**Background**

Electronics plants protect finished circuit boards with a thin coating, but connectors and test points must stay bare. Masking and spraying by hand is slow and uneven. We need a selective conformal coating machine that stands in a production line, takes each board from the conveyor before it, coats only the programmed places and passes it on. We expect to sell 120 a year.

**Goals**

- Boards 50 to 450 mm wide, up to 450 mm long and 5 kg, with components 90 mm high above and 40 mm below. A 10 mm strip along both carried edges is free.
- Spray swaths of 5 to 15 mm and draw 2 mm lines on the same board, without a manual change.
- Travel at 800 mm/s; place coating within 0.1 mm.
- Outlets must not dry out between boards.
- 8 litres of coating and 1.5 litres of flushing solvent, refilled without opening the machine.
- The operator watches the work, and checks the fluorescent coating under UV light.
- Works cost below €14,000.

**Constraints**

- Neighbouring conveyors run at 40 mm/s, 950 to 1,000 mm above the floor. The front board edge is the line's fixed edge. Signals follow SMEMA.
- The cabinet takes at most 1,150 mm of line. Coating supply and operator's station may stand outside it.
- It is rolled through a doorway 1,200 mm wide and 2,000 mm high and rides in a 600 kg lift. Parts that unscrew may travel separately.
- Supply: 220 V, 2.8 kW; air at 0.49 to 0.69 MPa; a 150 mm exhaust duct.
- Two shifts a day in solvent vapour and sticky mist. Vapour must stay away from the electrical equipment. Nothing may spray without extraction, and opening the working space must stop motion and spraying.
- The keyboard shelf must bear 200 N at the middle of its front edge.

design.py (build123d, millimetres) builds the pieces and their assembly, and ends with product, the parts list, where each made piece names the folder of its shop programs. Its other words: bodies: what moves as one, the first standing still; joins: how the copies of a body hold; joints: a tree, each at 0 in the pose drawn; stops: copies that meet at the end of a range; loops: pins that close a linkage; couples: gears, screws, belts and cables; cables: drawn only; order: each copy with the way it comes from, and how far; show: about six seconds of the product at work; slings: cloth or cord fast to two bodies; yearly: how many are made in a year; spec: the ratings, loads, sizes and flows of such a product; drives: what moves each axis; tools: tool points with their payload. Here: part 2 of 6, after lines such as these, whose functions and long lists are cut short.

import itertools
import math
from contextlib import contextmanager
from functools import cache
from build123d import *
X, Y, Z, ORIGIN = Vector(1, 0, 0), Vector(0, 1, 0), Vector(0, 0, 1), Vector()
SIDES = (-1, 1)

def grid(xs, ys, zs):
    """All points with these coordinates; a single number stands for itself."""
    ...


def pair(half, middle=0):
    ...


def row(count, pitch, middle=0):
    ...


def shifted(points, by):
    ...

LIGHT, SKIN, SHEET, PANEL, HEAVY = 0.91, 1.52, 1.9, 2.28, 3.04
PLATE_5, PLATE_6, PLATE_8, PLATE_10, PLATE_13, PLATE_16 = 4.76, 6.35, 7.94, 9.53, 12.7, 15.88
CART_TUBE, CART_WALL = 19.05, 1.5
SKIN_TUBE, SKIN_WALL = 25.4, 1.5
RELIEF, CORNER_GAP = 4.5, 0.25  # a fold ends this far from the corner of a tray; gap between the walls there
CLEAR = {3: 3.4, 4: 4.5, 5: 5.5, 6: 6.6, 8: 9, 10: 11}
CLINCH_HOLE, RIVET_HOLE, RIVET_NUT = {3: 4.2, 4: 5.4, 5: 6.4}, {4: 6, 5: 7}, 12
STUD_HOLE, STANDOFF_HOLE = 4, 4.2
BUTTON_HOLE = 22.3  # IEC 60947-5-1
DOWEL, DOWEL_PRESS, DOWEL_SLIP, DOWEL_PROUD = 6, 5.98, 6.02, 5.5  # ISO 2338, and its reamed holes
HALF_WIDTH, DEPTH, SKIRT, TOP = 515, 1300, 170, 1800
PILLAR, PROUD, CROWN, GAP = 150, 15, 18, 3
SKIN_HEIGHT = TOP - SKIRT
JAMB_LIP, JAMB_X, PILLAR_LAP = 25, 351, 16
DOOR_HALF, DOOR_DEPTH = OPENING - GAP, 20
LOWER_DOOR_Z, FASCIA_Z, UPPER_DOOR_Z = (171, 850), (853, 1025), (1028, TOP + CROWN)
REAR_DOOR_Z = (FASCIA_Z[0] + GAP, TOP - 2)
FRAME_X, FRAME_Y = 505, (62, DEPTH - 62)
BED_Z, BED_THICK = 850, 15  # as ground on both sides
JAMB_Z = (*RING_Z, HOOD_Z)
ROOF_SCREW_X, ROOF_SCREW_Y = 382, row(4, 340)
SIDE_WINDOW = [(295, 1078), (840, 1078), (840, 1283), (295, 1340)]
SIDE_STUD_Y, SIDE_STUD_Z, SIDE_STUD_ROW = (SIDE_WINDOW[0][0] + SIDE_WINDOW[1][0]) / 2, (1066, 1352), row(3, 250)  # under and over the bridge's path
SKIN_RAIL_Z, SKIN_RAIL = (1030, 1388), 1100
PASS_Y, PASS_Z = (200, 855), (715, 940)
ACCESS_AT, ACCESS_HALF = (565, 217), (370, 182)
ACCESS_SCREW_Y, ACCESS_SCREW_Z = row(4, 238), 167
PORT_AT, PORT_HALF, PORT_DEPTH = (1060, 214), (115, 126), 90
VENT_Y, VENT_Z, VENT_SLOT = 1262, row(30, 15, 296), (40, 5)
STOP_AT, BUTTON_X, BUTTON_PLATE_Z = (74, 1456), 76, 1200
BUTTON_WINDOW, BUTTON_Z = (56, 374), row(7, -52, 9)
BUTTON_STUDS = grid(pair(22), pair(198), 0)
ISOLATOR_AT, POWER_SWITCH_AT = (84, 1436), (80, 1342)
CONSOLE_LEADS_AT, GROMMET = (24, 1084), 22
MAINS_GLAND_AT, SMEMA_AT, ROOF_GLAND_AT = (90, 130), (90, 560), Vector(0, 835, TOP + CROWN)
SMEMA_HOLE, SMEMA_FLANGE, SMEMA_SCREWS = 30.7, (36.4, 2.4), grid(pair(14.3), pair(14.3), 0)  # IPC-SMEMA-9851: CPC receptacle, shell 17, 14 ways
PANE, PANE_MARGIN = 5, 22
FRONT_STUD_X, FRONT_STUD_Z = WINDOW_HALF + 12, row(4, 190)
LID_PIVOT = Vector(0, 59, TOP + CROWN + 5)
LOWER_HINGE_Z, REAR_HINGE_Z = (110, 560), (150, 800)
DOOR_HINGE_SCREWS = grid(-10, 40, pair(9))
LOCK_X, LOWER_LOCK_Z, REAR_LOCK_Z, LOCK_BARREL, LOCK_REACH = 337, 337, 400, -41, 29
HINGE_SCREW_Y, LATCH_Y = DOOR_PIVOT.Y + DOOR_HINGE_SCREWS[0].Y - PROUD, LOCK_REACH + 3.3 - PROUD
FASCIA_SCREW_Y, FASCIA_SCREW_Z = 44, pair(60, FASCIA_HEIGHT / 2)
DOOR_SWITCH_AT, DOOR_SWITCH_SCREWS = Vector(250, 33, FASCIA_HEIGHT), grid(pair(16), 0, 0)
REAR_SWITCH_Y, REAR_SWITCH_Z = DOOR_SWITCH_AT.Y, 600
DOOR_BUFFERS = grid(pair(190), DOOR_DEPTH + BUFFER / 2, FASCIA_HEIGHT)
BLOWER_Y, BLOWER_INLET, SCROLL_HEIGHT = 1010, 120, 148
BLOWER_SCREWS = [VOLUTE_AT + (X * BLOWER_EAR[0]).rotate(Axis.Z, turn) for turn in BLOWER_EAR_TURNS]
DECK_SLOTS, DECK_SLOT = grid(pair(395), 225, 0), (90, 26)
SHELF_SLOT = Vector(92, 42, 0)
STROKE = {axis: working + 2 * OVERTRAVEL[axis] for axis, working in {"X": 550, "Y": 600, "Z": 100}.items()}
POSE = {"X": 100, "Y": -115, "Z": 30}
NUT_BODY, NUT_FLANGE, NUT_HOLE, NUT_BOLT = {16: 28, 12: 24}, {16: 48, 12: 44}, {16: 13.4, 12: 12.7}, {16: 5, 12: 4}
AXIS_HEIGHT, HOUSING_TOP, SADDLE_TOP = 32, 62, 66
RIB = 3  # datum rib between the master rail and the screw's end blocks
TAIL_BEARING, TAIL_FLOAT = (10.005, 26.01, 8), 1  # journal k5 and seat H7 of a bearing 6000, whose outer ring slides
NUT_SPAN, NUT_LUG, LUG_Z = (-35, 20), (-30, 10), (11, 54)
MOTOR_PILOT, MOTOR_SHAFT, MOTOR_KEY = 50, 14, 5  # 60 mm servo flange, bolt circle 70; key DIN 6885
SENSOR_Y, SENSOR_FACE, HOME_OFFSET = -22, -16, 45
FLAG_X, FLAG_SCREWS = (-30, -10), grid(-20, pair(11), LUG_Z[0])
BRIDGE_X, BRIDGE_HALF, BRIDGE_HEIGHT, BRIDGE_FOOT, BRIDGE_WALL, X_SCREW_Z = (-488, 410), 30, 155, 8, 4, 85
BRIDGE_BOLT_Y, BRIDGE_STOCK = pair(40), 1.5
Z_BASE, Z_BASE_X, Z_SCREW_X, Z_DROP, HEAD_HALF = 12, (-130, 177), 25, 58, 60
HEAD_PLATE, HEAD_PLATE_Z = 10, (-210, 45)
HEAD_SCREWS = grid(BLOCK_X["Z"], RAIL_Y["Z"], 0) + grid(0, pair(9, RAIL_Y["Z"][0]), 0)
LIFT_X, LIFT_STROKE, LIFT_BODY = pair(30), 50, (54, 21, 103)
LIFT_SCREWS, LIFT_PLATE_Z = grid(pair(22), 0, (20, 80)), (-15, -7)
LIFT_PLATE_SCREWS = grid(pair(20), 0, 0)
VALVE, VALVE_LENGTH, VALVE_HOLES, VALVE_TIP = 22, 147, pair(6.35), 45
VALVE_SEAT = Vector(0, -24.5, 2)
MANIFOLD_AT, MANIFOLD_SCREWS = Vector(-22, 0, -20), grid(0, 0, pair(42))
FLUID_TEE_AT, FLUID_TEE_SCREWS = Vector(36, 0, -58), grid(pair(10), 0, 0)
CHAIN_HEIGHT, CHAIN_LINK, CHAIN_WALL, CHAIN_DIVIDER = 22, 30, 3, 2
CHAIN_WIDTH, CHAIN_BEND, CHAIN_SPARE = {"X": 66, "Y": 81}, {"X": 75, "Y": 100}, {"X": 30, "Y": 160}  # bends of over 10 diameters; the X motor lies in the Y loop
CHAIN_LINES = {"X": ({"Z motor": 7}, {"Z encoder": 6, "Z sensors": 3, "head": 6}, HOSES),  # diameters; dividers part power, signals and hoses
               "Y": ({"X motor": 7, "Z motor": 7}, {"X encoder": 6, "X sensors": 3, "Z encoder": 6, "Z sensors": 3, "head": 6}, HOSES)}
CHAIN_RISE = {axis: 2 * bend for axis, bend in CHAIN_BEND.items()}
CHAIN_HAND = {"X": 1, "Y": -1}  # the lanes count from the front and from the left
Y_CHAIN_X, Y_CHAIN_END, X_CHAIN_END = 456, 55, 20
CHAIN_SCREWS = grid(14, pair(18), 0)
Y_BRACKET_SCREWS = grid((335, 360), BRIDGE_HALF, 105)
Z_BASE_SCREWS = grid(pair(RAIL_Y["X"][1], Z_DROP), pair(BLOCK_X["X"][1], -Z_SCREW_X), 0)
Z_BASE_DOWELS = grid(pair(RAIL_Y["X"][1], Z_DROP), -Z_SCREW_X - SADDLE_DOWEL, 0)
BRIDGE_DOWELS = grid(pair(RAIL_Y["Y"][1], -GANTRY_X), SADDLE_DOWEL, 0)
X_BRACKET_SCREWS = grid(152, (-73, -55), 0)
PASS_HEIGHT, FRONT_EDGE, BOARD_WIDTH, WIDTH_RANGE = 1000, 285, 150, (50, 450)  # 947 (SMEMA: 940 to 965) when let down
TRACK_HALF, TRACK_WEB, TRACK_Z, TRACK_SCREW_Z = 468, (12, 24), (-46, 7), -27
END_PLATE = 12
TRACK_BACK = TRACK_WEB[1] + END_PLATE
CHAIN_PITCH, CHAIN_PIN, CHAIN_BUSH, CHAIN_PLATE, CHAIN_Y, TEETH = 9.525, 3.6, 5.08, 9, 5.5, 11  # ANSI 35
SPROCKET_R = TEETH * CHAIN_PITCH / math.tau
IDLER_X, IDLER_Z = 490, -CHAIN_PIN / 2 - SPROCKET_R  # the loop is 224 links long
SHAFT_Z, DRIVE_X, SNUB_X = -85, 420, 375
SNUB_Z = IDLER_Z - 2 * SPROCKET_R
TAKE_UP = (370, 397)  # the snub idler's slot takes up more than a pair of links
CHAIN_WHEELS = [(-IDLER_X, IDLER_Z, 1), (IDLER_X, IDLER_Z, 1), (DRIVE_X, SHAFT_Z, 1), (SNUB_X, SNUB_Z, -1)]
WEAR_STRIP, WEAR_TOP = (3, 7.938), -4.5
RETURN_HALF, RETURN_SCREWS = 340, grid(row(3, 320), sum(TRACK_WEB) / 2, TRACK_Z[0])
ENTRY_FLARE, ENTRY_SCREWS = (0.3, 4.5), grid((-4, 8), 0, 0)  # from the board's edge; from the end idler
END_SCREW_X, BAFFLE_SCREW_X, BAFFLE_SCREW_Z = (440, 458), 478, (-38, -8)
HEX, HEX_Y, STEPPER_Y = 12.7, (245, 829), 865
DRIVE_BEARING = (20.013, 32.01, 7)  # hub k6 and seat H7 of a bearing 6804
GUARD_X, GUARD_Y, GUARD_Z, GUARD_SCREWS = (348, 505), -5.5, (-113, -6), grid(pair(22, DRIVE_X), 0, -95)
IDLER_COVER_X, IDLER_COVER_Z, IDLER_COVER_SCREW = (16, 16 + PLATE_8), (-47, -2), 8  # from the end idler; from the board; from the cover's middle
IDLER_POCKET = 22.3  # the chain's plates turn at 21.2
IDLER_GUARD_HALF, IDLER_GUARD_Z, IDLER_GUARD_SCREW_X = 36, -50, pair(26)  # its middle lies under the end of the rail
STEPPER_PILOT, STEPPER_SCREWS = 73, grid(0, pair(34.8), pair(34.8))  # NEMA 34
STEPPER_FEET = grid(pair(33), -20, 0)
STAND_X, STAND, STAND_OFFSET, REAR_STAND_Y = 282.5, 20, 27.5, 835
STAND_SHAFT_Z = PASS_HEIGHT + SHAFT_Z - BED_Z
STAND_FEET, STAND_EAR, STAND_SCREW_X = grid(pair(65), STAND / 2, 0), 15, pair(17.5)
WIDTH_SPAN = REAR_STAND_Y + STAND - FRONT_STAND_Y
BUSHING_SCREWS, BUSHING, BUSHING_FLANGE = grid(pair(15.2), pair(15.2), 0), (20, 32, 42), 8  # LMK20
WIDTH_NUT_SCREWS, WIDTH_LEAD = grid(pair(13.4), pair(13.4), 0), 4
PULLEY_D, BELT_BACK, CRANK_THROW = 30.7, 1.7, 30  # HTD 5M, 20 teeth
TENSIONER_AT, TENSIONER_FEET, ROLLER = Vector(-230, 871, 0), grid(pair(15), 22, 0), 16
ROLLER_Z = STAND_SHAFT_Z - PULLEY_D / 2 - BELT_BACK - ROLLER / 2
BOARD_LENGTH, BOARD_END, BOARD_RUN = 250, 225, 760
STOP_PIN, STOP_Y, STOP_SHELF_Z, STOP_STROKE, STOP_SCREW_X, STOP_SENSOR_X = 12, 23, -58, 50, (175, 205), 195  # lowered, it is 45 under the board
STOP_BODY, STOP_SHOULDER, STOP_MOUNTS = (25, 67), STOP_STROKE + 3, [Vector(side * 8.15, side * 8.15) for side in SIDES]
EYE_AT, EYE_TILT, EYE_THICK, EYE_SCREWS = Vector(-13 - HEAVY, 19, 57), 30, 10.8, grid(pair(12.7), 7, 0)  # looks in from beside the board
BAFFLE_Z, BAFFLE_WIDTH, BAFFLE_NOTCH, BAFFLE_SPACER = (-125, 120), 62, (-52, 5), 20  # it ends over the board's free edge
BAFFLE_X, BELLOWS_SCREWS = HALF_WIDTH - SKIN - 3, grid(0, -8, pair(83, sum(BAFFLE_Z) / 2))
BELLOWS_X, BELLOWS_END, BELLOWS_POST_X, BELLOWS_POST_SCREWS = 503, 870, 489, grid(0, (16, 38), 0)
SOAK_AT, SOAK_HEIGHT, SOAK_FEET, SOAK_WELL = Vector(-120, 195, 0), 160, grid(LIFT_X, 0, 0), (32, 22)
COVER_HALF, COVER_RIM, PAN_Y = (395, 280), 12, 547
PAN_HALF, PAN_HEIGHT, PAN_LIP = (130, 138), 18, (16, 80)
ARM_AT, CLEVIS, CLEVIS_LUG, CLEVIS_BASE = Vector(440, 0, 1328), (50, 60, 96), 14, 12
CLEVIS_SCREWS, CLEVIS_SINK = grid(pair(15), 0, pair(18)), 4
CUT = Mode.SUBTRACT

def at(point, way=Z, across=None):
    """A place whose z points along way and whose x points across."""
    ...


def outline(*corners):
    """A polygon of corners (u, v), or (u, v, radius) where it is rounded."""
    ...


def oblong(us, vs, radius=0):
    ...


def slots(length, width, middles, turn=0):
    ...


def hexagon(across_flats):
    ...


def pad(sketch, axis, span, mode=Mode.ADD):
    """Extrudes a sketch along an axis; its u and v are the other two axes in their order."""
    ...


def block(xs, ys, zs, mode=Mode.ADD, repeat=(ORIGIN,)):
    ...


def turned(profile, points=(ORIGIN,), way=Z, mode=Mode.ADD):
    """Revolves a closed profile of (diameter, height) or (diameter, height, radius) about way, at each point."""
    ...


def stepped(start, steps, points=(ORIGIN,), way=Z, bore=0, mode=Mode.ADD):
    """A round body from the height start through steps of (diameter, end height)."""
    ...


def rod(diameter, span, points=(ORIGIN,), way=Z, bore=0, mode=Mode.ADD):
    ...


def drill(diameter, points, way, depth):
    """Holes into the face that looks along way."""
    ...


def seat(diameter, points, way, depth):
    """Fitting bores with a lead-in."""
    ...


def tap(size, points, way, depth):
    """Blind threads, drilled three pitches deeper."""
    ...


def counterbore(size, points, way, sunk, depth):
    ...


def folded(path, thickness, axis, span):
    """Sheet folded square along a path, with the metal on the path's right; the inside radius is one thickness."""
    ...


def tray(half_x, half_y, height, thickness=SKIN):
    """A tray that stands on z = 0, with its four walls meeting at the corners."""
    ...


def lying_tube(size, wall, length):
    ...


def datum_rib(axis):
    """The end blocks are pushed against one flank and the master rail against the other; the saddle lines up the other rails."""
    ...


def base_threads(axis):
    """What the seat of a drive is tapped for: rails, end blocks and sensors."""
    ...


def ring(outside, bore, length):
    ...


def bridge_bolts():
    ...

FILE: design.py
def bridge_section(stock=0):
    """A two-cell extrusion with a foot; the front wall is thick enough to be tapped. Foot, front and datum rib come with stock for milling."""
    low, high = (X_SCREW_Z + y for y in datum_rib("X"))
    foot, half, cell = BRIDGE_BOLT_Y[1] + 9, BRIDGE_HALF, (BRIDGE_FOOT - BRIDGE_HALF, BRIDGE_HALF - BRIDGE_WALL)
    with BuildSketch(mode=Mode.PRIVATE) as section:
        add(outline((-foot, 0, 1), (foot, 0, 1), (foot, BRIDGE_FOOT, 1), (half, BRIDGE_FOOT, 2), (half, BRIDGE_HEIGHT, 2),
                    (-half, BRIDGE_HEIGHT, 2), (-half, BRIDGE_FOOT, 2), (-foot, BRIDGE_FOOT, 1)))
        add(oblong((-half - RIB - stock, -half), (low - stock, high + stock)))
        if stock:
            add(oblong((-half - stock, -half), (2 * BRIDGE_FOOT, BRIDGE_HEIGHT - 2)))
            add(oblong(pair(foot - 1), (-stock, 0)))
        add(oblong(cell, (6, X_SCREW_Z - BRIDGE_WALL / 2), 3), mode=CUT)
        add(oblong(cell, (X_SCREW_Z + BRIDGE_WALL / 2, BRIDGE_HEIGHT - 6), 1.5), mode=CUT)
    return section.sketch


def make_bridge():
    with BuildPart() as bridge:
        pad(bridge_section(), "x", BRIDGE_X)
        drill(CLEAR[6], bridge_bolts(), Z, BRIDGE_FOOT)
        drill(DOWEL_SLIP, BRIDGE_DOWELS, -Z, 6)
        for size, points in base_threads("X"):
            drill(size, [Vector(p.X, -BRIDGE_HALF, X_SCREW_Z + p.Y) for p in points], -Y, BRIDGE_FOOT)
        drill(4, shifted(CHAIN_SCREWS, Vector(X_CHAIN_END, 0, BRIDGE_HEIGHT)), Z, 6)
        drill(4, Y_BRACKET_SCREWS, Y, BRIDGE_WALL)
    return bridge.part


def make_z_base():
    with BuildPart() as base:
        pad(oblong(Z_BASE_X, pair(HEAD_HALF, -Z_SCREW_X), 3), "z", (-Z_BASE, 0))
        block(Z_BASE_X, datum_rib("Z"), (0, RIB))
        drill(DOWEL_SLIP, Z_BASE_DOWELS, Z, Z_BASE)
        counterbore(6, Z_BASE_SCREWS, Z, 7, Z_BASE)
        for size, points in base_threads("Z") + [(4, X_BRACKET_SCREWS)]:
            drill(size, points, Z, Z_BASE)
    return base.part


def make_sensor_flag():
    """Steel under the saddle; it passes 2 mm over the inductive sensors."""
    with BuildPart() as flag:
        pad(oblong(FLAG_X, (SENSOR_Y - 9, 19), 2), "z", (LUG_Z[0] - SHEET, LUG_Z[0]))
        drill(CLEAR[4], FLAG_SCREWS, Z, SHEET)
    return flag.part


def make_limit_sensor():
    with BuildPart() as sensor:
        pad(oblong((SENSOR_FACE - 6, 6), pair(6), 1.5), "z", (0, 7))
        drill(3.2, [ORIGIN], -Z, 7)
    return sensor.part


def chain_loop(axis):
    """Where the bend of a drag chain begins, from its fixed end."""
    return POSE[axis] / 2 - STROKE[axis] / 4 - CHAIN_SPARE[axis]


def chain_lanes(axis):
    """Where each line and each divider lies across a drag chain, with equal gaps."""
    power, signals, hoses = CHAIN_LINES[axis]
    widths = power | {"first divider": CHAIN_DIVIDER} | signals | {"second divider": CHAIN_DIVIDER} | hoses
    inside = CHAIN_WIDTH[axis] - 2 * CHAIN_WALL
    gap = (inside - sum(widths.values())) / (len(widths) + 1)
    ends = itertools.accumulate(width + gap for width in widths.values())
    return {name: end - width / 2 - inside / 2 for (name, width), end in zip(widths.items(), ends)}


def drag_chain(axis):
    """From the fixed end along -x, round the bend and back to the moving end, with a tongue at each."""
    loop, end, half = chain_loop(axis), POSE[axis], CHAIN_HEIGHT / 2
    width, bend, rise = CHAIN_WIDTH[axis], CHAIN_BEND[axis], CHAIN_RISE[axis]
    dividers = [CHAIN_HAND[axis] * lane for name, lane in chain_lanes(axis).items() if "divider" in name]
    with BuildLine(Plane.XZ, mode=Mode.PRIVATE) as line:
        Line((0, half), (loop, half))
        ThreePointArc((loop, half), (loop - bend, half + bend), (loop, half + rise))
        Line((loop, half + rise), (end, half + rise))
    path = Wire(line.line.edges())
    count = round(path.length / CHAIN_LINK)
    pins = [path.position_at(k / count) for k in range(count + 1)]
    with BuildPart() as chain:
        for a, b in zip(pins, pins[1:]):
            with Locations(at((a + b) / 2, Y, b - a)):
                with Locations(*grid(0, 0, pair(width / 2 - 2))):
                    Box((b - a).length, CHAIN_HEIGHT - 2, 2)
                with Locations(*grid(0, pair(half - 2), 0)):
                    Box(12, 2, width - 4)
                with Locations(*grid(0, 0, dividers)):
                    Box(8, CHAIN_HEIGHT - 4, CHAIN_DIVIDER)
        rod(CHAIN_HEIGHT - 0.5, pair(CHAIN_WALL / 2), [p + Y * y for p in pins for y in pair((width - CHAIN_WALL) / 2)], Y)
        for tongue in (ORIGIN, Vector(end, 0, rise)):
            block((-4, 22), pair(width / 2), (0, 3), repeat=[tongue])
            drill(CLEAR[4], shifted(CHAIN_SCREWS, tongue), -Z, 3)
    return chain.part


def make_y_chain_bracket():
    """On the back of the bridge; zero is the bridge's."""
    shelf = CHAIN_RISE["Y"] - SADDLE_TOP
    with BuildPart() as bracket:
        folded([(BRIDGE_HALF, Y_BRACKET_SCREWS[0].Z - 10), (BRIDGE_HALF, shelf), (Y_CHAIN_END + 26, shelf)], HEAVY, "x", (325, 370))
        block((325, Y_CHAIN_X + CHAIN_WIDTH["Y"] / 2), (Y_CHAIN_END - 6, Y_CHAIN_END + 26), (shelf - HEAVY, shelf))
        drill(CLEAR[4], Y_BRACKET_SCREWS, -Y, HEAVY)
        drill(CLINCH_HOLE[4], [Vector(Y_CHAIN_X + p.Y, Y_CHAIN_END + p.X, shelf) for p in CHAIN_SCREWS], Z, HEAVY)
    return bracket.part


def make_x_chain_bracket():
    """On the back of the Z base; zero is under the moving end of the chain."""
    front = -BRIDGE_HALF - SADDLE_TOP
    screw_z = X_SCREW_Z - Z_DROP + X_BRACKET_SCREWS[0].X - BRIDGE_HEIGHT - CHAIN_RISE["X"]
    with BuildPart() as bracket:
        folded([(front, screw_z - 9), (front, 0), (CHAIN_WIDTH["X"] / 2, 0)], HEAVY, "x", (-10, 35))
        drill(CLEAR[4], [Vector(-Z_SCREW_X - p.Y - X_CHAIN_END, front, screw_z) for p in X_BRACKET_SCREWS], -Y, HEAVY)
        drill(CLINCH_HOLE[4], CHAIN_SCREWS, Z, HEAVY)
    return bracket.part


# ======================================================================== Head
def head_holes():
    return [Vector(-Z_SCREW_X - p.Y, -HEAD_PLATE, p.X) for p in HEAD_SCREWS]


def make_head_plate():
    lifts = [p + q for p in grid(LIFT_X, 0, HEAD_PLATE_Z[0]) for q in LIFT_SCREWS]
    with BuildPart() as plate:
        pad(oblong(pair(HEAD_HALF), HEAD_PLATE_Z, 5), "y", (-HEAD_PLATE, 0))
        drill(CLEAR[5], head_holes(), -Y, HEAD_PLATE)
        drill(4, lifts + shifted(MANIFOLD_SCREWS, MANIFOLD_AT) + shifted(FLUID_TEE_SCREWS, FLUID_TEE_AT), Y, HEAD_PLATE)
    return plate.part


def make_lift_cylinder():
    """Twin bores, two flow controls on top and a reed switch groove in front."""
    width, thick, length = LIFT_BODY
    with BuildPart() as cylinder:
        pad(oblong(pair(width / 2), pair(thick / 2), 1.5), "z", (0, length))
        stepped(0, [(8.06, 30), (16, 40 + LIFT_STROKE)], grid(pair(10.5), 0, 0), mode=CUT)
        drill(CLEAR[4], shifted(LIFT_SCREWS, -Y * thick / 2), -Y, thick)
        drill(7.6, shifted(LIFT_SCREWS, -Y * thick / 2), -Y, 4)
        block(pair(2), (-thick / 2, 4 - thick / 2), (0, length), CUT)
        stepped(length, [(8, length + 6), (11, length + 18)], grid(pair(10.5), 0, 0))
    return cylinder.part


def make_lift_rods():
    with BuildPart() as rods:
        pad(oblong(pair(26.5), pair(10), 1.5), "z", LIFT_PLATE_Z)
        stepped(LIFT_PLATE_Z[1], [(8, 30 + LIFT_STROKE), (15.9, 40 + LIFT_STROKE)], grid(pair(10.5), 0, 0))
        drill(4, shifted(LIFT_PLATE_SCREWS, Z * LIFT_PLATE_Z[0]), -Z, 8)
    return rods.part


def make_valve_bracket():
    """A foot under the cylinder's plate and an upright in front of it."""
    with BuildPart() as bracket:
        pad(outline((VALVE_SEAT.Y, -8), (10, -8), (10, 0), (-12.5, 0), (-12.5, 14), (VALVE_SEAT.Y, 14)), "x", pair(26.5))
        drill(CLEAR[4], LIFT_PLATE_SCREWS, Z, 8)
        drill(4, shifted(grid(VALVE_HOLES, 0, 3), VALVE_SEAT), -Y, 12)
    return bracket.part


def valve_body():
    """Stainless fluid body with its packing nut, two posts and the fluid inlet; zero is between the mounting holes."""
    pad(oblong(pair(VALVE / 2), pair(VALVE / 2), 2), "z", (-25, 13))
    rod(5, (13, 28), [Vector(-7.5, -7.5), Vector(7.5, 7.5)])
    stepped(13, [(9, 21), (3, 28)])
    stepped(VALVE / 2, [(11, 17), (9, 25)], grid(0, 0, -12), -Y)
    drill(4.2, grid(VALVE_HOLES, VALVE / 2, 0), Y, VALVE)


def make_spray_valve():
    with BuildPart() as valve:
        valve_body()
        turned([(0, -25), (19, -25), (19, -28), (23, -28), (23, -37), (19, -37), (19, -40), (9, -VALVE_TIP), (0, -VALVE_TIP)])
        stepped(VALVE / 2, [(6, 14), (8, 22)], grid(0, 0, -20), -X)
    return valve.part


def make_needle_valve():
    with BuildPart() as valve:
        valve_body()
        pad(hexagon(14), "z", (-29, -25))
        turned([(0, -29), (8, -29), (5, -36), (1.2, -36), (1.2, -VALVE_TIP), (0.8, -VALVE_TIP), (0.8, -36), (0, -36)])
    return valve.part


def make_valve_actuator():
    """Air body with its two ports, lock nut and stroke screw."""
    with BuildPart() as actuator:
        pad(oblong(pair(9.5), pair(9.5), 2), "z", (28, 79))
        pad(hexagon(13), "z", (82, 89))
        stepped(79, [(18, 82), (8, 93), (11, VALVE_LENGTH - VALVE_TIP)])
        stepped(9.5, [(6, 13), (8, 22)], grid(0, 0, (35, 62)), -Y)
    return actuator.part


def make_solenoid_manifold():
    with BuildPart() as manifold:
        block(pair(26), (-12, 0), pair(48))
        block((-30, 30), (-36, -12), pair(7.5), repeat=grid(0, 0, row(4, 17)))
        block((14, 28), (-44, -36), pair(5), repeat=grid(0, 0, row(4, 17)))
        rod(11, (48, 62), grid(-16, -6, 0))
        drill(CLEAR[4], MANIFOLD_SCREWS, Y, 12)
    return manifold.part


def make_fluid_tee():
    """One inlet on top, two outlets below."""
    with BuildPart() as tee:
        block(pair(17), (-32, 0), pair(8))
        rod(11, (8, 20), grid(0, -25, 0))
        rod(10, (-18, -8), grid(pair(10), -25, 0))
        drill(CLEAR[4], FLUID_TEE_SCREWS, Y, 32)
    return tee.part


# ======================================================================== Conveyor
def track_section():
    """A web with a grooved ledge for the wear strip and a lip over the chain."""
    inner, back = TRACK_WEB
    groove, floor = pair(WEAR_STRIP[0] / 2 + 0.05, CHAIN_Y), WEAR_TOP - WEAR_STRIP[1]
    return outline((inner, TRACK_Z[0], 1), (back, TRACK_Z[0], 1), (back, TRACK_Z[1], 1), (3, TRACK_Z[1], 1), (3, 3.5, 1), (inner, 3.5, 0.5), (inner, -7.5, 0.5),
                   (groove[1], -7.5), (groove[1], floor), (groove[0], floor), (groove[0], -7.5), (1, -7.5, 0.5), (1, -17, 1), (inner, -17, 2))


def make_conveyor_rail():
    along = [side * x for side in SIDES for x in (*END_SCREW_X, *(STAND_X + x for x in STAND_SCREW_X))] + [-x for x in STOP_SCREW_X]
    with BuildPart() as rail:
        pad(track_section(), "x", pair(TRACK_HALF))
        drill(5, grid(along, TRACK_WEB[1], TRACK_SCREW_Z), Y, TRACK_WEB[1] - TRACK_WEB[0])
        tap(4, RETURN_SCREWS, -Z, 8)
    return rail.part


def make_wear_strip():
    with BuildPart() as strip:
        block(pair(TRACK_HALF), pair(WEAR_STRIP[0] / 2), pair(WEAR_STRIP[1] / 2))
    return strip.part


def make_return_guide():
    """Under the rail; the returning chain runs with its bushes on the upturned edge."""
    edge, back = IDLER_Z - SPROCKET_R - CHAIN_BUSH / 2 - 0.3, CHAIN_Y + SHEET / 2
    with BuildPart() as guide:
        folded([(back, edge), (back, TRACK_Z[0]), (TRACK_WEB[1] - 0.5, TRACK_Z[0])], SHEET, "x", pair(RETURN_HALF))
        drill(CLEAR[4], RETURN_SCREWS, Z, SHEET)
    return guide.part


def make_entry_guide():
    """Lies on an end plate and reaches round the idler with a flared nose; zero is over the idler, on the board's edge."""
    throat, mouth = ENTRY_FLARE
    with BuildPart() as guide:
        pad(outline((-10, TRACK_BACK, 2), (-10, TRACK_WEB[1], 2), (11.5, TRACK_WEB[0] + 1, 2), (11.5, throat, 0.5), (13.5, throat, 2), (23, mouth, 1), (23, TRACK_BACK, 4)),
            "z", pair(HEAVY / 2))
        drill(CLEAR[4], shifted(ENTRY_SCREWS, Vector(0, TRACK_BACK - END_PLATE / 2, HEAVY / 2)), Z, HEAVY)
    return guide.part


def take_up_slot(width, zero=0):
    return slots(TAKE_UP[1] - TAKE_UP[0] + width, width, [(sum(TAKE_UP) / 2 - zero, SNUB_Z)])


def end_plate_holes():
    """Zero lies over the end idler, at the height of the board, in the middle of the plate's thickness."""
    face = END_PLATE / 2
    drill(6, grid(0, face, IDLER_Z), Y, END_PLATE)
    drill(4, grid(BAFFLE_SCREW_X - IDLER_X, face, BAFFLE_SCREW_Z), Y, END_PLATE)
    drill(CLEAR[5], grid([x - IDLER_X for x in END_SCREW_X], face, TRACK_SCREW_Z), Y, END_PLATE)
    tap(4, ENTRY_SCREWS, Z, 8.5)
    tap(4, grid(IDLER_COVER_X[0], 0, pair(IDLER_COVER_SCREW, sum(IDLER_COVER_Z) / 2)), X, 7.5)


def make_idler_plate():
    with BuildPart() as plate:
        pad(oblong((-62, 16), (IDLER_GUARD_Z, 0), 4), "y", pair(END_PLATE / 2))
        tap(4, grid([TRACK_HALF + x - IDLER_X for x in IDLER_GUARD_SCREW_X], 0, IDLER_GUARD_Z), -Z, 7)
        end_plate_holes()
    return plate.part


def drive_plate(side):
    """The bearing goes in from the side given, against a shoulder."""
    middle = grid(DRIVE_X - IDLER_X, side * END_PLATE / 2, SHAFT_Z)
    with BuildPart() as plate:
        pad(outline((16, 0, 4), (-130, 0, 4), (-130, -66, 8), (-94, -110, 8), (-48, -110, 8), (16, -50, 8)), "y", pair(END_PLATE / 2))
        end_plate_holes()
        pad(take_up_slot(6.4, IDLER_X), "y", pair(END_PLATE / 2), CUT)
        drill(4, shifted(GUARD_SCREWS, Vector(-IDLER_X, END_PLATE / 2)), Y, END_PLATE)
        seat(DRIVE_BEARING[1], middle, Y * side, DRIVE_BEARING[2])
        drill(29, middle, Y * side, END_PLATE)
    return plate.part


def make_front_drive_plate():
    return drive_plate(-1)


def make_rear_drive_plate():
    return drive_plate(1)


def make_rear_chain_guard():
    """Boxes in the drive and snub sprockets; its flange keeps the bearing in its seat."""
    (left, right), (floor, top), flange = GUARD_X, GUARD_Z, pair(32, DRIVE_X)
    with BuildPart() as guard:
        folded([(GUARD_Y, top), (GUARD_Y, floor), (TRACK_BACK - 6, floor)], SKIN, "x", (left + RELIEF, right - RELIEF))
        folded([(0, floor), (TRACK_BACK, floor), (TRACK_BACK, SHAFT_Z - 2)], SKIN, "x", flange)
        folded([(left, TRACK_WEB[1] - 1), (left, GUARD_Y), (right, GUARD_Y), (right, TRACK_WEB[1] - 1)], SKIN, "z", (floor + RELIEF, TRACK_Z[0] - 2))
        drill(18, grid(DRIVE_X, GUARD_Y, SHAFT_Z), Y, SKIN)
        pad(take_up_slot(5.5), "y", (GUARD_Y - SKIN, GUARD_Y), CUT)  # for the key
        drill(29, grid(DRIVE_X, TRACK_BACK, SHAFT_Z), -Y, SKIN)
        drill(CLEAR[4], shifted(GUARD_SCREWS, Y * TRACK_BACK), -Y, SKIN)
    return guard.part


def make_front_chain_guard():
    return mirrored(make_rear_chain_guard(), Plane.XZ)


def make_idler_cover():
    """Sits on the end of an end plate, with a pocket round the chain; either way up, it fits all four. Zero is on the board's edge, beside the idler."""
    (near, far), half = IDLER_COVER_X, (IDLER_COVER_Z[1] - IDLER_COVER_Z[0]) / 2
    shift = abs(IDLER_Z - sum(IDLER_COVER_Z) / 2)
    with BuildPart() as cover:
        pad(outline((near, -half), (far, -half, 5), (far, half, 5), (near, half)), "y", (GUARD_Y - SKIN, TRACK_BACK))
        pad(slots(2 * (IDLER_POCKET + shift), 2 * IDLER_POCKET, [ORIGIN], 90), "y", (GUARD_Y, TRACK_WEB[1]), CUT)
        counterbore(4, grid(far, TRACK_BACK - END_PLATE / 2, pair(IDLER_COVER_SCREW)), X, 3, PLATE_8)
    return cover.part


def make_idler_guard():
    """Under an idler plate; closes the entry's idler from below and from the board's side."""
    with BuildPart() as guard:
        folded([(GUARD_Y, GUARD_Z[1]), (GUARD_Y, IDLER_GUARD_Z), (TRACK_BACK, IDLER_GUARD_Z)], SKIN, "x", pair(IDLER_GUARD_HALF))
        drill(CLEAR[4], grid(IDLER_GUARD_SCREW_X, TRACK_BACK - END_PLATE / 2, IDLER_GUARD_Z), Z, SKIN)
    return guard.part


@cache
def chain_layout():
    """The chain's centre line, its pins, and the angle of a pin on each wheel."""
    centres = [Vector(x, z) for x, z, _ in CHAIN_WHEELS]
    radii = [SPROCKET_R * sense for *_, sense in CHAIN_WHEELS]
    normals = []
    for k in range(4):
        span = centres[(k + 1) % 4] - centres[k]
        lean = math.degrees(math.asin((radii[(k + 1) % 4] - radii[k]) / span.length))
        normals.append(span.normalized().rotate(Axis.Z, 90 + lean))

    def line(offset):
        edges = []
        for k in range(4):
            on, off = (centres[k] + normals[n] * (radii[k] + offset) for n in (k - 1, k))
            edges.append(Edge.make_tangent_arc(on, normals[k - 1].cross(Z), off))
            edges.append(Edge.make_line(off, centres[(k + 1) % 4] + normals[k] * (radii[(k + 1) % 4] + offset)))
        return Wire(edges)

    path = line(0)
    count = 2 * round(path.length / CHAIN_PITCH / 2)
    pins = [path.position_at(k / count) for k in range(count)]
    seated = [min(pins, key=lambda p: (p - c).length) - c for c in centres]
    return line, pins, [math.degrees(math.atan2(p.Y, p.X)) for p in seated]


def pin_chain(side):
    """Zero is on the chain's middle plane; the long pins point to the side given."""
    line, pins, _ = chain_layout()
    band = Face(line(CHAIN_PLATE / 2 - 0.8), [line(0.8 - CHAIN_PLATE / 2)])
    with BuildSketch(mode=Mode.PRIVATE) as links:
        with Locations(*[at((a + b) / 2, Z, b - a) for a, b in zip(pins[::2], pins[1::2])]):
            SlotOverall(CHAIN_PITCH + CHAIN_PLATE - 0.6, CHAIN_PLATE - 0.6)
    with BuildPart() as chain:
        pad(band, "y", (side * 2.4, side * 3.7))
        pad(band, "y", (-side * 2.4, -side * 5))
        pad(links.sketch, "y", (side * 3.7, side * 5))
        stepped(-2.4, [(CHAIN_BUSH, 2.4), (CHAIN_PIN, 10)], [Vector(p.X, 0, p.Y) for p in pins], Y * side)
    return chain.part


def sprocket_teeth():
    with BuildSketch(mode=Mode.PRIVATE) as wheel:
        Circle(SPROCKET_R + 2.4)
        with PolarLocations(SPROCKET_R, TEETH):
            Circle(CHAIN_BUSH / 2 + 0.1, mode=CUT)
            Polygon((-1.1, -2.35), (4, -4.8), (4, 4.8), (-1.1, 2.35), align=None, mode=CUT)
    pad(wheel.sketch, "y", pair(2.15))


def make_idler_sprocket():
    with BuildPart() as sprocket:
        sprocket_teeth()
        rod(21, pair(3), way=Y)
        rod(10.3, pair(3), way=Y, mode=CUT)
    return sprocket.part


def make_idler_race():
    with BuildPart() as race:
        rod(10.2, pair(3.5), way=Y, bore=6.05)
    return race.part


def make_idler_spacer():
    return ring(11, 6.2, TRACK_WEB[1] - CHAIN_Y - 3.5)


def make_drive_sprocket():
    (journal, _, width), back = DRIVE_BEARING, TRACK_BACK - CHAIN_Y
    with BuildPart() as sprocket:
        sprocket_teeth()
        stepped(2.15, [(23, back - width), (journal, back), (19, back + 1.3), (19.9, back + 3)], way=Y)  # groove DIN 471
        pad(hexagon(HEX + 0.15), "y", (-3, TRACK_BACK), CUT)
    return sprocket.part


def circlip(outside, bore, thickness):
    with BuildPart() as clip:
        rod(outside, (0, thickness), bore=bore)
        block((0, outside), pair(1.5), (0, thickness), CUT)
    return clip.part


def make_circlip():
    return circlip(23.6, 19, 1.2)


def make_tail_clip():
    return circlip(13, 9.6, 1)


def make_hexagon_shaft():
    with BuildPart() as shaft:
        pad(hexagon(HEX), "z", (0, HEX_Y[1] - HEX_Y[0]))
    return shaft.part


def make_stepper_motor():
    with BuildPart() as motor:
        pad(oblong(pair(43), pair(43), 5), "x", (0, 80))
        block((9, 80), pair(8), pair(8), CUT, grid(0, pair(36), pair(36)))
        rod(STEPPER_PILOT, (-1.6, 0), way=X)
        block((60, 76), pair(10), (43, 53))
        drill(CLEAR[5], STEPPER_SCREWS, -X, 9)
        stepped(-3, [(MOTOR_SHAFT + 0.1, 10), (30.4, 60)], way=X, mode=CUT)
    return motor.part


def make_stepper_bracket():
    middle = Z * STAND_SHAFT_Z
    with BuildPart() as bracket:
        folded([(0, STAND_SHAFT_Z + 45), (0, 0), (-32, 0)], HEAVY, "x", pair(45))
        drill(STEPPER_PILOT + 0.3, [middle], Y, HEAVY)
        drill(CLINCH_HOLE[5], [middle + Vector(p.Y, 0, p.Z) for p in STEPPER_SCREWS], Y, HEAVY)
        drill(CLEAR[6], STEPPER_FEET, -Z, HEAVY)
    return bracket.part


def stand(height, inward):
    """Holds a width screw's bearing and a guide shaft, which a set screw grips."""
    screw = Vector(-STAND_OFFSET, STAND * (inward > 0), STAND_SHAFT_Z)
    pad(outline((-74, 0), (74, 0), (74, STAND_EAR), (52, STAND_EAR, 6), (52, height, 4), (-52, height, 4), (-52, STAND_EAR, 6), (-74, STAND_EAR)), "y", (0, STAND))
    seat(TAIL_BEARING[1], [screw], Y * inward, TAIL_BEARING[2])
    drill(21, [screw], Y * inward, STAND)
    seat(BUSHING[0], [screw + X * 2 * STAND_OFFSET], Y * inward, STAND)
    drill(6, grid(52, STAND / 2, STAND_SHAFT_Z), X, 52 - STAND_OFFSET)
    drill(CLEAR[6], STAND_FEET, -Z, STAND_EAR)


def make_front_stand():
    with BuildPart() as part:
        stand(PASS_HEIGHT - BED_Z - 10, 1)
        drill(CLEAR[5], grid(STAND_SCREW_X, 0, PASS_HEIGHT + TRACK_SCREW_Z - BED_Z), -Y, STAND)
    return part.part


def make_rear_stand():
    with BuildPart() as part:
        stand(STAND_SHAFT_Z + 25, -1)
    return part.part


def make_rail_carrier():
    """Zero is on its back, between width screw and guide shaft."""
    with BuildPart() as carrier:
        pad(outline((-55, -27, 4), (55, -27, 4), (55, 30, 6), (30, 75, 6), (-30, 75, 6), (-55, 30, 6)), "y", (-STAND, 0))
        for side, bore, screws in ((-1, NUT_BODY[16], WIDTH_NUT_SCREWS), (1, BUSHING[1], BUSHING_SCREWS)):
            seat(bore, grid(side * STAND_OFFSET, 0, 0), Y, STAND)
            drill(5, [Vector(side * STAND_OFFSET + p.X, 0, p.Y) for p in screws], Y, STAND)
        drill(CLEAR[5], grid(STAND_SCREW_X, 0, TRACK_SCREW_Z - SHAFT_Z), Y, STAND)
    return carrier.part


def make_guide_shaft():
    return ring(BUSHING[0] - 0.02, 0, WIDTH_SPAN)


def make_ball_bushing():
    with BuildPart() as bushing:
        pad(oblong(pair(21), pair(21), 4), "z", (0, BUSHING_FLANGE))
        rod(BUSHING[1] - 0.03, (BUSHING_FLANGE - BUSHING[2], 0))
        drill(BUSHING[0] + 0.02, grid(0, 0, BUSHING_FLANGE), Z, BUSHING[2])
        drill(CLEAR[5], BUSHING_SCREWS, -Z, BUSHING_FLANGE)
    return bushing.part


def make_stop_collar():
    with BuildPart() as collar:
        rod(32, (0, 14), bore=BUSHING[0])
        drill(6, grid(16, 0, 7), X, 10)
    return collar.part


def make_width_screw():
    """Zero is in the front face of the front stand."""
    journal, _, width = TAIL_BEARING
    with BuildPart() as screw:
        stepped(-16, [(10, STAND - width), (journal, STAND), (16, WIDTH_SPAN - STAND), (journal, WIDTH_SPAN - STAND + width), (10, WIDTH_SPAN + 26)])
        block((4.5, 6), pair(5), (0, 14), CUT, grid(0, 0, (-16, WIDTH_SPAN + 12)))
    return screw.part


def make_width_nut():
    with BuildPart() as nut:
        stepped(-27, [(NUT_BODY[16] - 0.04, 0), (NUT_FLANGE[16], BUSHING_FLANGE)], bore=16.1)
        drill(CLEAR[5], WIDTH_NUT_SCREWS, -Z, BUSHING_FLANGE)
    return nut.part


def make_width_pulley():
    with BuildPart() as pulley:
        stepped(0, [(36, 1.5), (PULLEY_D, 12.5), (36, 14), (21, 23)], bore=10)
        rod(3.1, (1.5, 12.5), [(X * (PULLEY_D / 2 - 0.6)).rotate(Axis.Z, 18 * k) for k in range(20)], mode=CUT)
        drill(4, grid(10.5, 0, 18.5), X, 8)
    return pulley.part


def make_width_belt():
    with BuildPart() as belt:
        pad(slots(2 * STAND_X + PULLEY_D + 2 * BELT_BACK, PULLEY_D + 2 * BELT_BACK, [ORIGIN]), "z", (2.5, 11.5))
        pad(slots(2 * STAND_X + PULLEY_D, PULLEY_D, [ORIGIN]), "z", (2.5, 11.5), CUT)
    return belt.part


def make_tensioner_bracket():
    """Its slot lifts a roller against the back of the width belt."""
    with BuildPart() as bracket:
        folded([(34, 0), (0, 0), (0, ROLLER_Z + 26)], HEAVY, "x", pair(26))
        pad(slots(24, CLEAR[6], [(0, ROLLER_Z + 6)], 90), "y", (0, HEAVY), CUT)
        drill(CLEAR[6], TENSIONER_FEET, -Z, HEAVY)
    return bracket.part


def make_belt_roller():
    with BuildPart() as roller:
        stepped(-16, [(6, 0), (12, 1.2), (ROLLER, 12.2)])
    return roller.part


def make_crank():
    with BuildPart() as crank:
        pad(slots(CRANK_THROW + 22, 22, grid(-CRANK_THROW / 2, 0, 0)), "z", (0, 12))
        seat(10, grid(0, 0, 12), Z, 12)
        drill(6, grid(-CRANK_THROW, 0, 0), -Z, 12)
        drill(4, grid(11, 0, 6), X, 8)
    return crank.part

def make_crank_grip():
    with BuildPart() as grip:
        turned([(8.2, 0), (14, 0), (18, 30), (18, 38.7), (16, 39.7), (8.2, 39.7)])
    return grip.part


def make_shoulder_screw():
    with BuildPart() as screw:
        stepped(-11, [(6, 0), (8, 40), (13, 45.5)])
        pad(hexagon(4), "z", (42, 45.5), CUT)
    return screw.part


def make_stop_bracket():
    """Hangs ahead of the front rail and reaches under it; zero is on the board's edge."""
    back, pin_x = -TRACK_WEB[1], BOARD_END + STOP_PIN / 2
    with BuildPart() as bracket:
        folded([(back, TRACK_SCREW_Z + 10), (back, STOP_SHELF_Z), (STOP_Y + 14, STOP_SHELF_Z)], SHEET, "x", (STOP_SCREW_X[0] - 10, STOP_SCREW_X[1] + 10))
        block((STOP_SCREW_X[1], pin_x + 14), pair(14, STOP_Y), (STOP_SHELF_Z - SHEET, STOP_SHELF_Z))
        drill(CLEAR[5], grid(STOP_SCREW_X, back, TRACK_SCREW_Z), Y, SHEET)
        drill(8, grid(pin_x, STOP_Y, STOP_SHELF_Z), Z, SHEET)
        drill(CLEAR[5], shifted(STOP_MOUNTS, Vector(pin_x, STOP_Y, STOP_SHELF_Z)), Z, SHEET)
        drill(12.3, grid(STOP_SENSOR_X, STOP_Y, STOP_SHELF_Z), Z, SHEET)
    return bracket.part


def make_stop_cylinder():
    side, length = STOP_BODY
    with BuildPart() as cylinder:
        pad(oblong(pair(side / 2), pair(side / 2), 2), "z", (-length, 0))
        stepped(-12 - STOP_STROKE, [(12, -7), (6.06, 0)], mode=CUT)
        drill(5, STOP_MOUNTS, Z, 12)
    return cylinder.part


def make_stop_rod():
    with BuildPart() as piston:
        stepped(-12, [(11.9, -7), (6, STOP_SHOULDER), (5, STOP_SHOULDER + 10)])
    return piston.part


def make_stop_tip():
    with BuildPart() as tip:
        turned([(0, 0), (STOP_PIN, 0), (STOP_PIN, 11), (STOP_PIN - 2, 12), (0, 12)])
        drill(5, [ORIGIN], -Z, 12)
    return tip.part


def make_board_sensor():
    with BuildPart() as sensor:
        stepped(-30, [(10, -18), (12, -4), (17, 0), (12, 12)])
    return sensor.part


def make_end_sensor():
    """Its beam leaves along y."""
    with BuildPart() as sensor:
        pad(oblong(pair(15.5), pair(10), 1.5), "z", (0, EYE_THICK))
        drill(3.2, EYE_SCREWS, -Z, EYE_THICK)
    return sensor.part


def eye_place():
    return at(EYE_AT, -X, Y.rotate(Axis.X, EYE_TILT))


def make_sensor_bracket():
    corner, top = EYE_AT.X + HEAVY, 76
    with BuildPart() as bracket:
        folded([(corner, TRACK_BACK + 4.5), (corner, 0), (14, 0)], HEAVY, "z", (36, top))
        block((-8, 14), (-HEAVY, 0), (BAFFLE_SCREW_Z[0] - 8, top))
        drill(CLEAR[4], grid(0, 0, BAFFLE_SCREW_Z), Y, HEAVY)
        drill(CLINCH_HOLE[3], [(eye_place() * Pos(p)).position for p in EYE_SCREWS], -X, HEAVY)
    return bracket.part


def make_right_baffle():
    """Travels with the rear rail just inside the skin; zero is at its screws, on their spacers."""
    face = BAFFLE_X - BAFFLE_SCREW_X
    with BuildPart() as baffle:
        folded([(face - 18, SKIN), (face, SKIN), (face, SKIN - BAFFLE_WIDTH)], SKIN, "z", BAFFLE_Z)
        pad(oblong((-10, face - 10), (BAFFLE_NOTCH[0] + 2, BAFFLE_NOTCH[1] - 2), 3), "y", (0, SKIN))
        block((face - 6, face), (-BAFFLE_WIDTH, SKIN), BAFFLE_NOTCH, CUT)
        drill(CLEAR[4], grid(0, 0, BAFFLE_SCREW_Z), -Y, SKIN)
        drill(CLINCH_HOLE[3], shifted(BELLOWS_SCREWS, X * face), X, SKIN)
    return baffle.part


def mirrored(piece, about=Plane.YZ):
    with BuildPart() as other_hand:
        add(piece)
        mirror(about=about, mode=Mode.REPLACE)
    return other_hand.part


def make_left_baffle():
    return mirrored(make_right_baffle())


def make_bellows():
    length, folds, cloth = BELLOWS_END - FRONT_EDGE - BOARD_WIDTH - TRACK_BACK - BAFFLE_SPACER - SKIN, 40, 0.6
    creases = [(6 * (-1) ** k, 1 + (length - 2) * k / folds) for k in range(folds + 1)]
    ear, ears = BAFFLE_X - BELLOWS_X, shifted(BELLOWS_SCREWS, Y * -SKIN)
    with BuildPart() as bellows:
        pad(outline(*[(x + cloth, y) for x, y in creases], *[(x - cloth, y) for x, y in reversed(creases)]), "z", BAFFLE_Z)
        block(pair(6.6), (0, 1), BAFFLE_Z, repeat=grid(0, (0, length - 1), 0))
        for hole in ears:
            pad(outline((0, 0), (ear, 0), (ear, hole.Y - 5), (ear + 1, hole.Y - 5), (ear + 1, 1), (0, 1)), "z", pair(5, hole.Z))
        drill(CLEAR[3], shifted(ears, X * ear), -X, 1)
    return bellows.part


def make_bellows_post():
    with BuildPart() as post:
        folded([(48, 0), (0, 0), (0, PASS_HEIGHT + BAFFLE_Z[1] - BED_Z)], HEAVY, "x", pair(22))
        drill(CLEAR[4], BELLOWS_POST_SCREWS, -Z, HEAVY)
    return post.part


def make_bed_cover():
    """Bonded over the bed's window; its rim locates the drip pans."""
    with BuildPart() as cover:
        tray(*COVER_HALF, COVER_RIM)
    return cover.part


def make_drip_pan():
    length, half = PAN_HALF
    with BuildPart() as pan:
        folded([(half, PAN_HEIGHT), (half, 0), (-half, 0), (-half, PAN_HEIGHT)], LIGHT, "x", pair(length))
    return pan.part


def make_pan_end():
    """With a lip to lift the pan by; x points into the pan."""
    half, (reach, width) = PAN_HALF[1] - LIGHT, PAN_LIP
    with BuildPart() as end:
        pad(outline((-half, LIGHT, LIGHT), (half, LIGHT, LIGHT), (half, PAN_HEIGHT - 3), (-half, PAN_HEIGHT - 3)), "x", (0, LIGHT))
        folded([(0, PAN_HEIGHT / 2), (0, PAN_HEIGHT), (reach, PAN_HEIGHT)], LIGHT, "y", pair(width / 2))
    return end.part


def make_soak_stand():
    with BuildPart() as holder:
        folded([(28, 0), (-32, 0), (-32, SOAK_HEIGHT), (28, SOAK_HEIGHT)], SHEET, "x", pair(60))
        drill(36.5, shifted(SOAK_FEET, Z * SOAK_HEIGHT), Z, SHEET)
        drill(CLEAR[4], SOAK_FEET, -Z, SHEET)
    return holder.part


def make_soak_cup():
    with BuildPart() as cup:
        stepped(-22, [(36, 0), (43, 3)])
        drill(SOAK_WELL[0], grid(0, 0, 3), Z, SOAK_WELL[1])
    return cup.part


def make_workpiece():
    """A circuit board with a few components, to be coated."""
    with BuildPart() as board:
        block((-BOARD_LENGTH, 0), (0, BOARD_WIDTH), (0, 1.6))
        block(pair(12), pair(12), (1.6, 4), repeat=grid((-190, -125, -60), 70, 0))
        block(pair(60), pair(5), (1.6, 12), repeat=grid(-125, 133, 0))
        rod(10, (1.6, 14), grid((-200, -180, -70, -50), 112, 0))
    return board.part


# ======================================================================== Cabinet
def on_side(spot):
    return Vector(0, *spot)


def on_pillar(spot):
    return Vector(spot[0], 0, spot[1])


def side_studs():
    return shifted(grid(0, SIDE_STUD_ROW, SIDE_STUD_Z), Y * SIDE_STUD_Y)


def jamb_nuts(pillar):
    """For the fascia and for the hinges: of the front door on the left, of both rear doors on the right."""
    fascia = grid(PILLAR, FASCIA_SCREW_Y, [FASCIA_Z[0] + z - SKIRT for z in FASCIA_SCREW_Z])
    lower, upper = (grid(PILLAR, HINGE_SCREW_Y, [door_z[0] + z + p.Z - SKIRT for z in hinge_z for p in DOOR_HINGE_SCREWS])
                    for door_z, hinge_z in ((LOWER_DOOR_Z, LOWER_HINGE_Z), (REAR_DOOR_Z, REAR_HINGE_Z)))
    return {"Left front": fascia + lower, "Right front": fascia, "Left rear": [], "Right rear": lower + upper}[pillar]


def lock_side_nuts(pillar):
    """For the buffers that the doors shut against, level with their hinges, and for the rear door's switch."""
    lower, upper = (grid(PILLAR, DOOR_BUFFERS[0].Y - PROUD, [door_z[0] + z - SKIRT for z in hinge_z])
                    for door_z, hinge_z in ((LOWER_DOOR_Z, LOWER_HINGE_Z), (REAR_DOOR_Z, REAR_HINGE_Z)))
    switch = grid(PILLAR, REAR_SWITCH_Y - PROUD, [REAR_DOOR_Z[0] + REAR_SWITCH_Z + p.X - SKIRT for p in DOOR_SWITCH_SCREWS])
    return {"Right front": lower, "Left rear": lower + upper + switch}.get(pillar, [])


def latch_slot(z):
    pad(slots(70, 7, [(LATCH_Y, z + LOCK_BARREL - SKIRT)], 90), "x", (PILLAR - SKIN, PILLAR), CUT)


def side_skin():
    """A side with its strip of the roof. Zero is the cabinet's lower front corner, x points inward."""
    access = oblong(pair(ACCESS_HALF[0] + 1, ACCESS_AT[0]), pair(ACCESS_HALF[1] + 1, ACCESS_AT[1]))
    folded([(0, 0), (0, SKIN_HEIGHT), (PILLAR, SKIN_HEIGHT)], SKIN, "y", pair(DEPTH / 2 - SKIN - CORNER_GAP, DEPTH / 2))
    for opening in (outline(*SIDE_WINDOW), oblong(PASS_Y, PASS_Z), access):
        pad(opening, "x", (0, SKIN), CUT)
    block((0, SKIN), pair(VENT_SLOT[0] / 2), pair(VENT_SLOT[1] / 2), CUT, grid(0, VENT_Y, VENT_Z))
    drill(STUD_HOLE, side_studs(), -X, SKIN)
    drill(CLEAR[6], grid(HALF_WIDTH - ROOF_SCREW_X, [DEPTH / 2 + y for y in ROOF_SCREW_Y], SKIN_HEIGHT), Z, SKIN)


def make_left_skin():
    with BuildPart() as skin:
        side_skin()
        pad(oblong(pair(PORT_HALF[0], PORT_AT[0]), pair(PORT_HALF[1], PORT_AT[1])), "x", (0, SKIN), CUT)
    return skin.part


def make_right_skin():
    with BuildPart() as skin:  # mirrors the left one, without the port
        side_skin()
        mirror(about=Plane.YZ, mode=Mode.REPLACE)
    return skin.part


def pillar_channel():
    """A face, a lap under the side skin, and a door jamb that is screwed to the frame. Zero is the cabinet's corner; x and y point inward."""
    jamb = FRAME_Y[0] - SKIN
    folded([(PILLAR + JAMB_LIP, jamb), (PILLAR, jamb), (PILLAR, 0), (SKIN, 0), (SKIN, PILLAR_LAP)], SKIN, "z", (0, SKIN_HEIGHT - RELIEF))
    block((SKIN + RELIEF, PILLAR - RELIEF), (0, SKIN), (0, SKIN_HEIGHT))
    drill(CLEAR[6], grid(HALF_WIDTH - JAMB_X, jamb, [z - SKIRT for z in JAMB_Z]), -Y, SKIN)


def make_left_front_pillar():
    with BuildPart() as pillar:
        pillar_channel()
        pad(oblong(pair(BUTTON_WINDOW[0] / 2, BUTTON_X), pair(BUTTON_WINDOW[1] / 2, BUTTON_PLATE_Z)), "y", (0, SKIN), CUT)
        drill(STUD_HOLE, [on_pillar((BUTTON_X + p.X, BUTTON_PLATE_Z + p.Y)) for p in BUTTON_STUDS], -Y, SKIN)
        drill(BUTTON_HOLE, [on_pillar(STOP_AT)], -Y, SKIN)
        drill(CLINCH_HOLE[5], jamb_nuts("Left front"), X, SKIN)
    return pillar.part


def make_right_front_pillar():
    with BuildPart() as pillar:
        pillar_channel()
        drill(BUTTON_HOLE, [on_pillar(ISOLATOR_AT), on_pillar(POWER_SWITCH_AT)], -Y, SKIN)
        drill(CLEAR[6], shifted(CLEVIS_SCREWS, Vector(HALF_WIDTH - ARM_AT.X, 0, ARM_AT.Z - SKIRT)), -Y, SKIN)
        drill(GROMMET, [on_pillar(CONSOLE_LEADS_AT)], -Y, SKIN)
        drill(CLINCH_HOLE[5], jamb_nuts("Right front"), X, SKIN)
        drill(CLINCH_HOLE[4], lock_side_nuts("Right front"), X, SKIN)
        latch_slot(LOWER_DOOR_Z[0] + LOWER_LOCK_Z)
        mirror(about=Plane.YZ, mode=Mode.REPLACE)
    return pillar.part


def smema_holes():
    drill(SMEMA_HOLE, [on_pillar(SMEMA_AT)], -Y, SKIN)
    drill(CLINCH_HOLE[3], [on_pillar(SMEMA_AT) + on_pillar((p.X, p.Y)) for p in SMEMA_SCREWS], -Y, SKIN)


def make_left_rear_pillar():
    with BuildPart() as pillar:
        pillar_channel()
        smema_holes()
        latch_slot(LOWER_DOOR_Z[0] + LOWER_LOCK_Z)
        drill(CLINCH_HOLE[4], lock_side_nuts("Left rear"), X, SKIN)
        latch_slot(REAR_DOOR_Z[0] + REAR_LOCK_Z)
        mirror(about=Plane.YZ, mode=Mode.REPLACE)
    return pillar.part


def make_right_rear_pillar():
    with BuildPart() as pillar:
        pillar_channel()
        smema_holes()
        drill(20.3, [on_pillar(MAINS_GLAND_AT)], -Y, SKIN)
        drill(CLINCH_HOLE[5], jamb_nuts("Right rear"), X, SKIN)
    return pillar.part


def make_rear_shelf():
    """Shuts a pillar at the height of the bed; zero is the cabinet's corner."""
    near, far, back = 2 * SKIN, PILLAR - SKIN, FRAME_Y[0] - 0.5
    with BuildPart() as shelf:
        pad(outline((near, SKIN, 2), (far, SKIN, 2), (far, back), (near, back)), "z", pair(SKIN / 2))
    return shelf.part


def make_front_shelf():
    with BuildPart() as shelf:
        add(make_rear_shelf())
        pad(slots(*DECK_SLOT, [SHELF_SLOT]), "z", pair(SKIN / 2), CUT)
    return shelf.part


def make_skin_rail():
    return lying_tube(SKIN_TUBE, SKIN_WALL, SKIN_RAIL)  # stiffens a side under and over its window


def make_roof():
    """The raised middle of the roof; zero is on the skins' top, in the middle of the cabinet."""
    foot, wall, front, rear = ROOF_SCREW_X + 10, DOOR_HALF, LID_PIVOT.Y + GAP / 2 - DEPTH / 2, DEPTH / 2
    with BuildPart() as roof:
        folded([(-foot, SHEET), (-wall, SHEET), (-wall, CROWN), (wall, CROWN), (wall, SHEET), (foot, SHEET)], SHEET, "y", (front + 5, rear - 5))
        folded([(front, 0), (front, CROWN), (rear, CROWN), (rear, 0)], SHEET, "x", pair(wall - 5))
        drill(CLEAR[6], grid(pair(ROOF_SCREW_X), ROOF_SCREW_Y, 0), -Z, SHEET)
        blower = Vector(0, BLOWER_Y - DEPTH / 2, CROWN)
        drill(BLOWER_INLET, [blower], Z, SHEET)
        drill(16.3, [ROOF_GLAND_AT - Vector(0, DEPTH / 2, TOP)], Z, SHEET)
        drill(CLINCH_HOLE[5], shifted(BLOWER_SCREWS, blower), Z, SHEET)
        drill(CLINCH_HOLE[5], shifted(lid_hinge_holes(1), Vector(0, -DEPTH / 2, -TOP)), Z, SHEET)
    return roof.part


def make_roof_bearer():
    return lying_tube(CART_TUBE, CART_WALL, 2 * DOOR_HALF - 10)  # under the hinges and the blower


def make_side_window():
    (front, sill), (rear, _), _, (_, high), m = *SIDE_WINDOW, PANE_MARGIN
    with BuildPart() as pane:
        pad(oblong((-m, rear - front + m), (-m, high - sill + m), 5), "x", pair(PANE / 2))
        drill(5.5, shifted(side_studs(), Vector(PANE / 2, -front, -sill)), X, PANE)
    return pane.part


def window_strip(studs):
    with BuildPart() as strip:
        pad(oblong(pair(9), pair(max(studs) + 20), 2), "z", (0, SKIN))
        drill(CLEAR[4], grid(0, studs, 0), -Z, SKIN)
    return strip.part


def make_side_strip():
    return window_strip(SIDE_STUD_ROW)


def make_front_strip():
    return window_strip(FRONT_STUD_Z)


def make_access_panel():
    with BuildPart() as panel:
        pad(oblong(pair(ACCESS_HALF[0]), pair(ACCESS_HALF[1]), 2), "z", (-SKIN, 0))
        drill(CLEAR[4], grid(ACCESS_SCREW_Y, pair(ACCESS_SCREW_Z), 0), Z, SKIN)
    return panel.part


def make_access_ledge():
    with BuildPart() as ledge:
        pad(oblong(pair(ACCESS_HALF[0]), (-10, 32), 2), "z", (-PANEL, 0))
        drill(CLINCH_HOLE[4], grid(ACCESS_SCREW_Y, 0, 0), Z, PANEL)
    return ledge.part
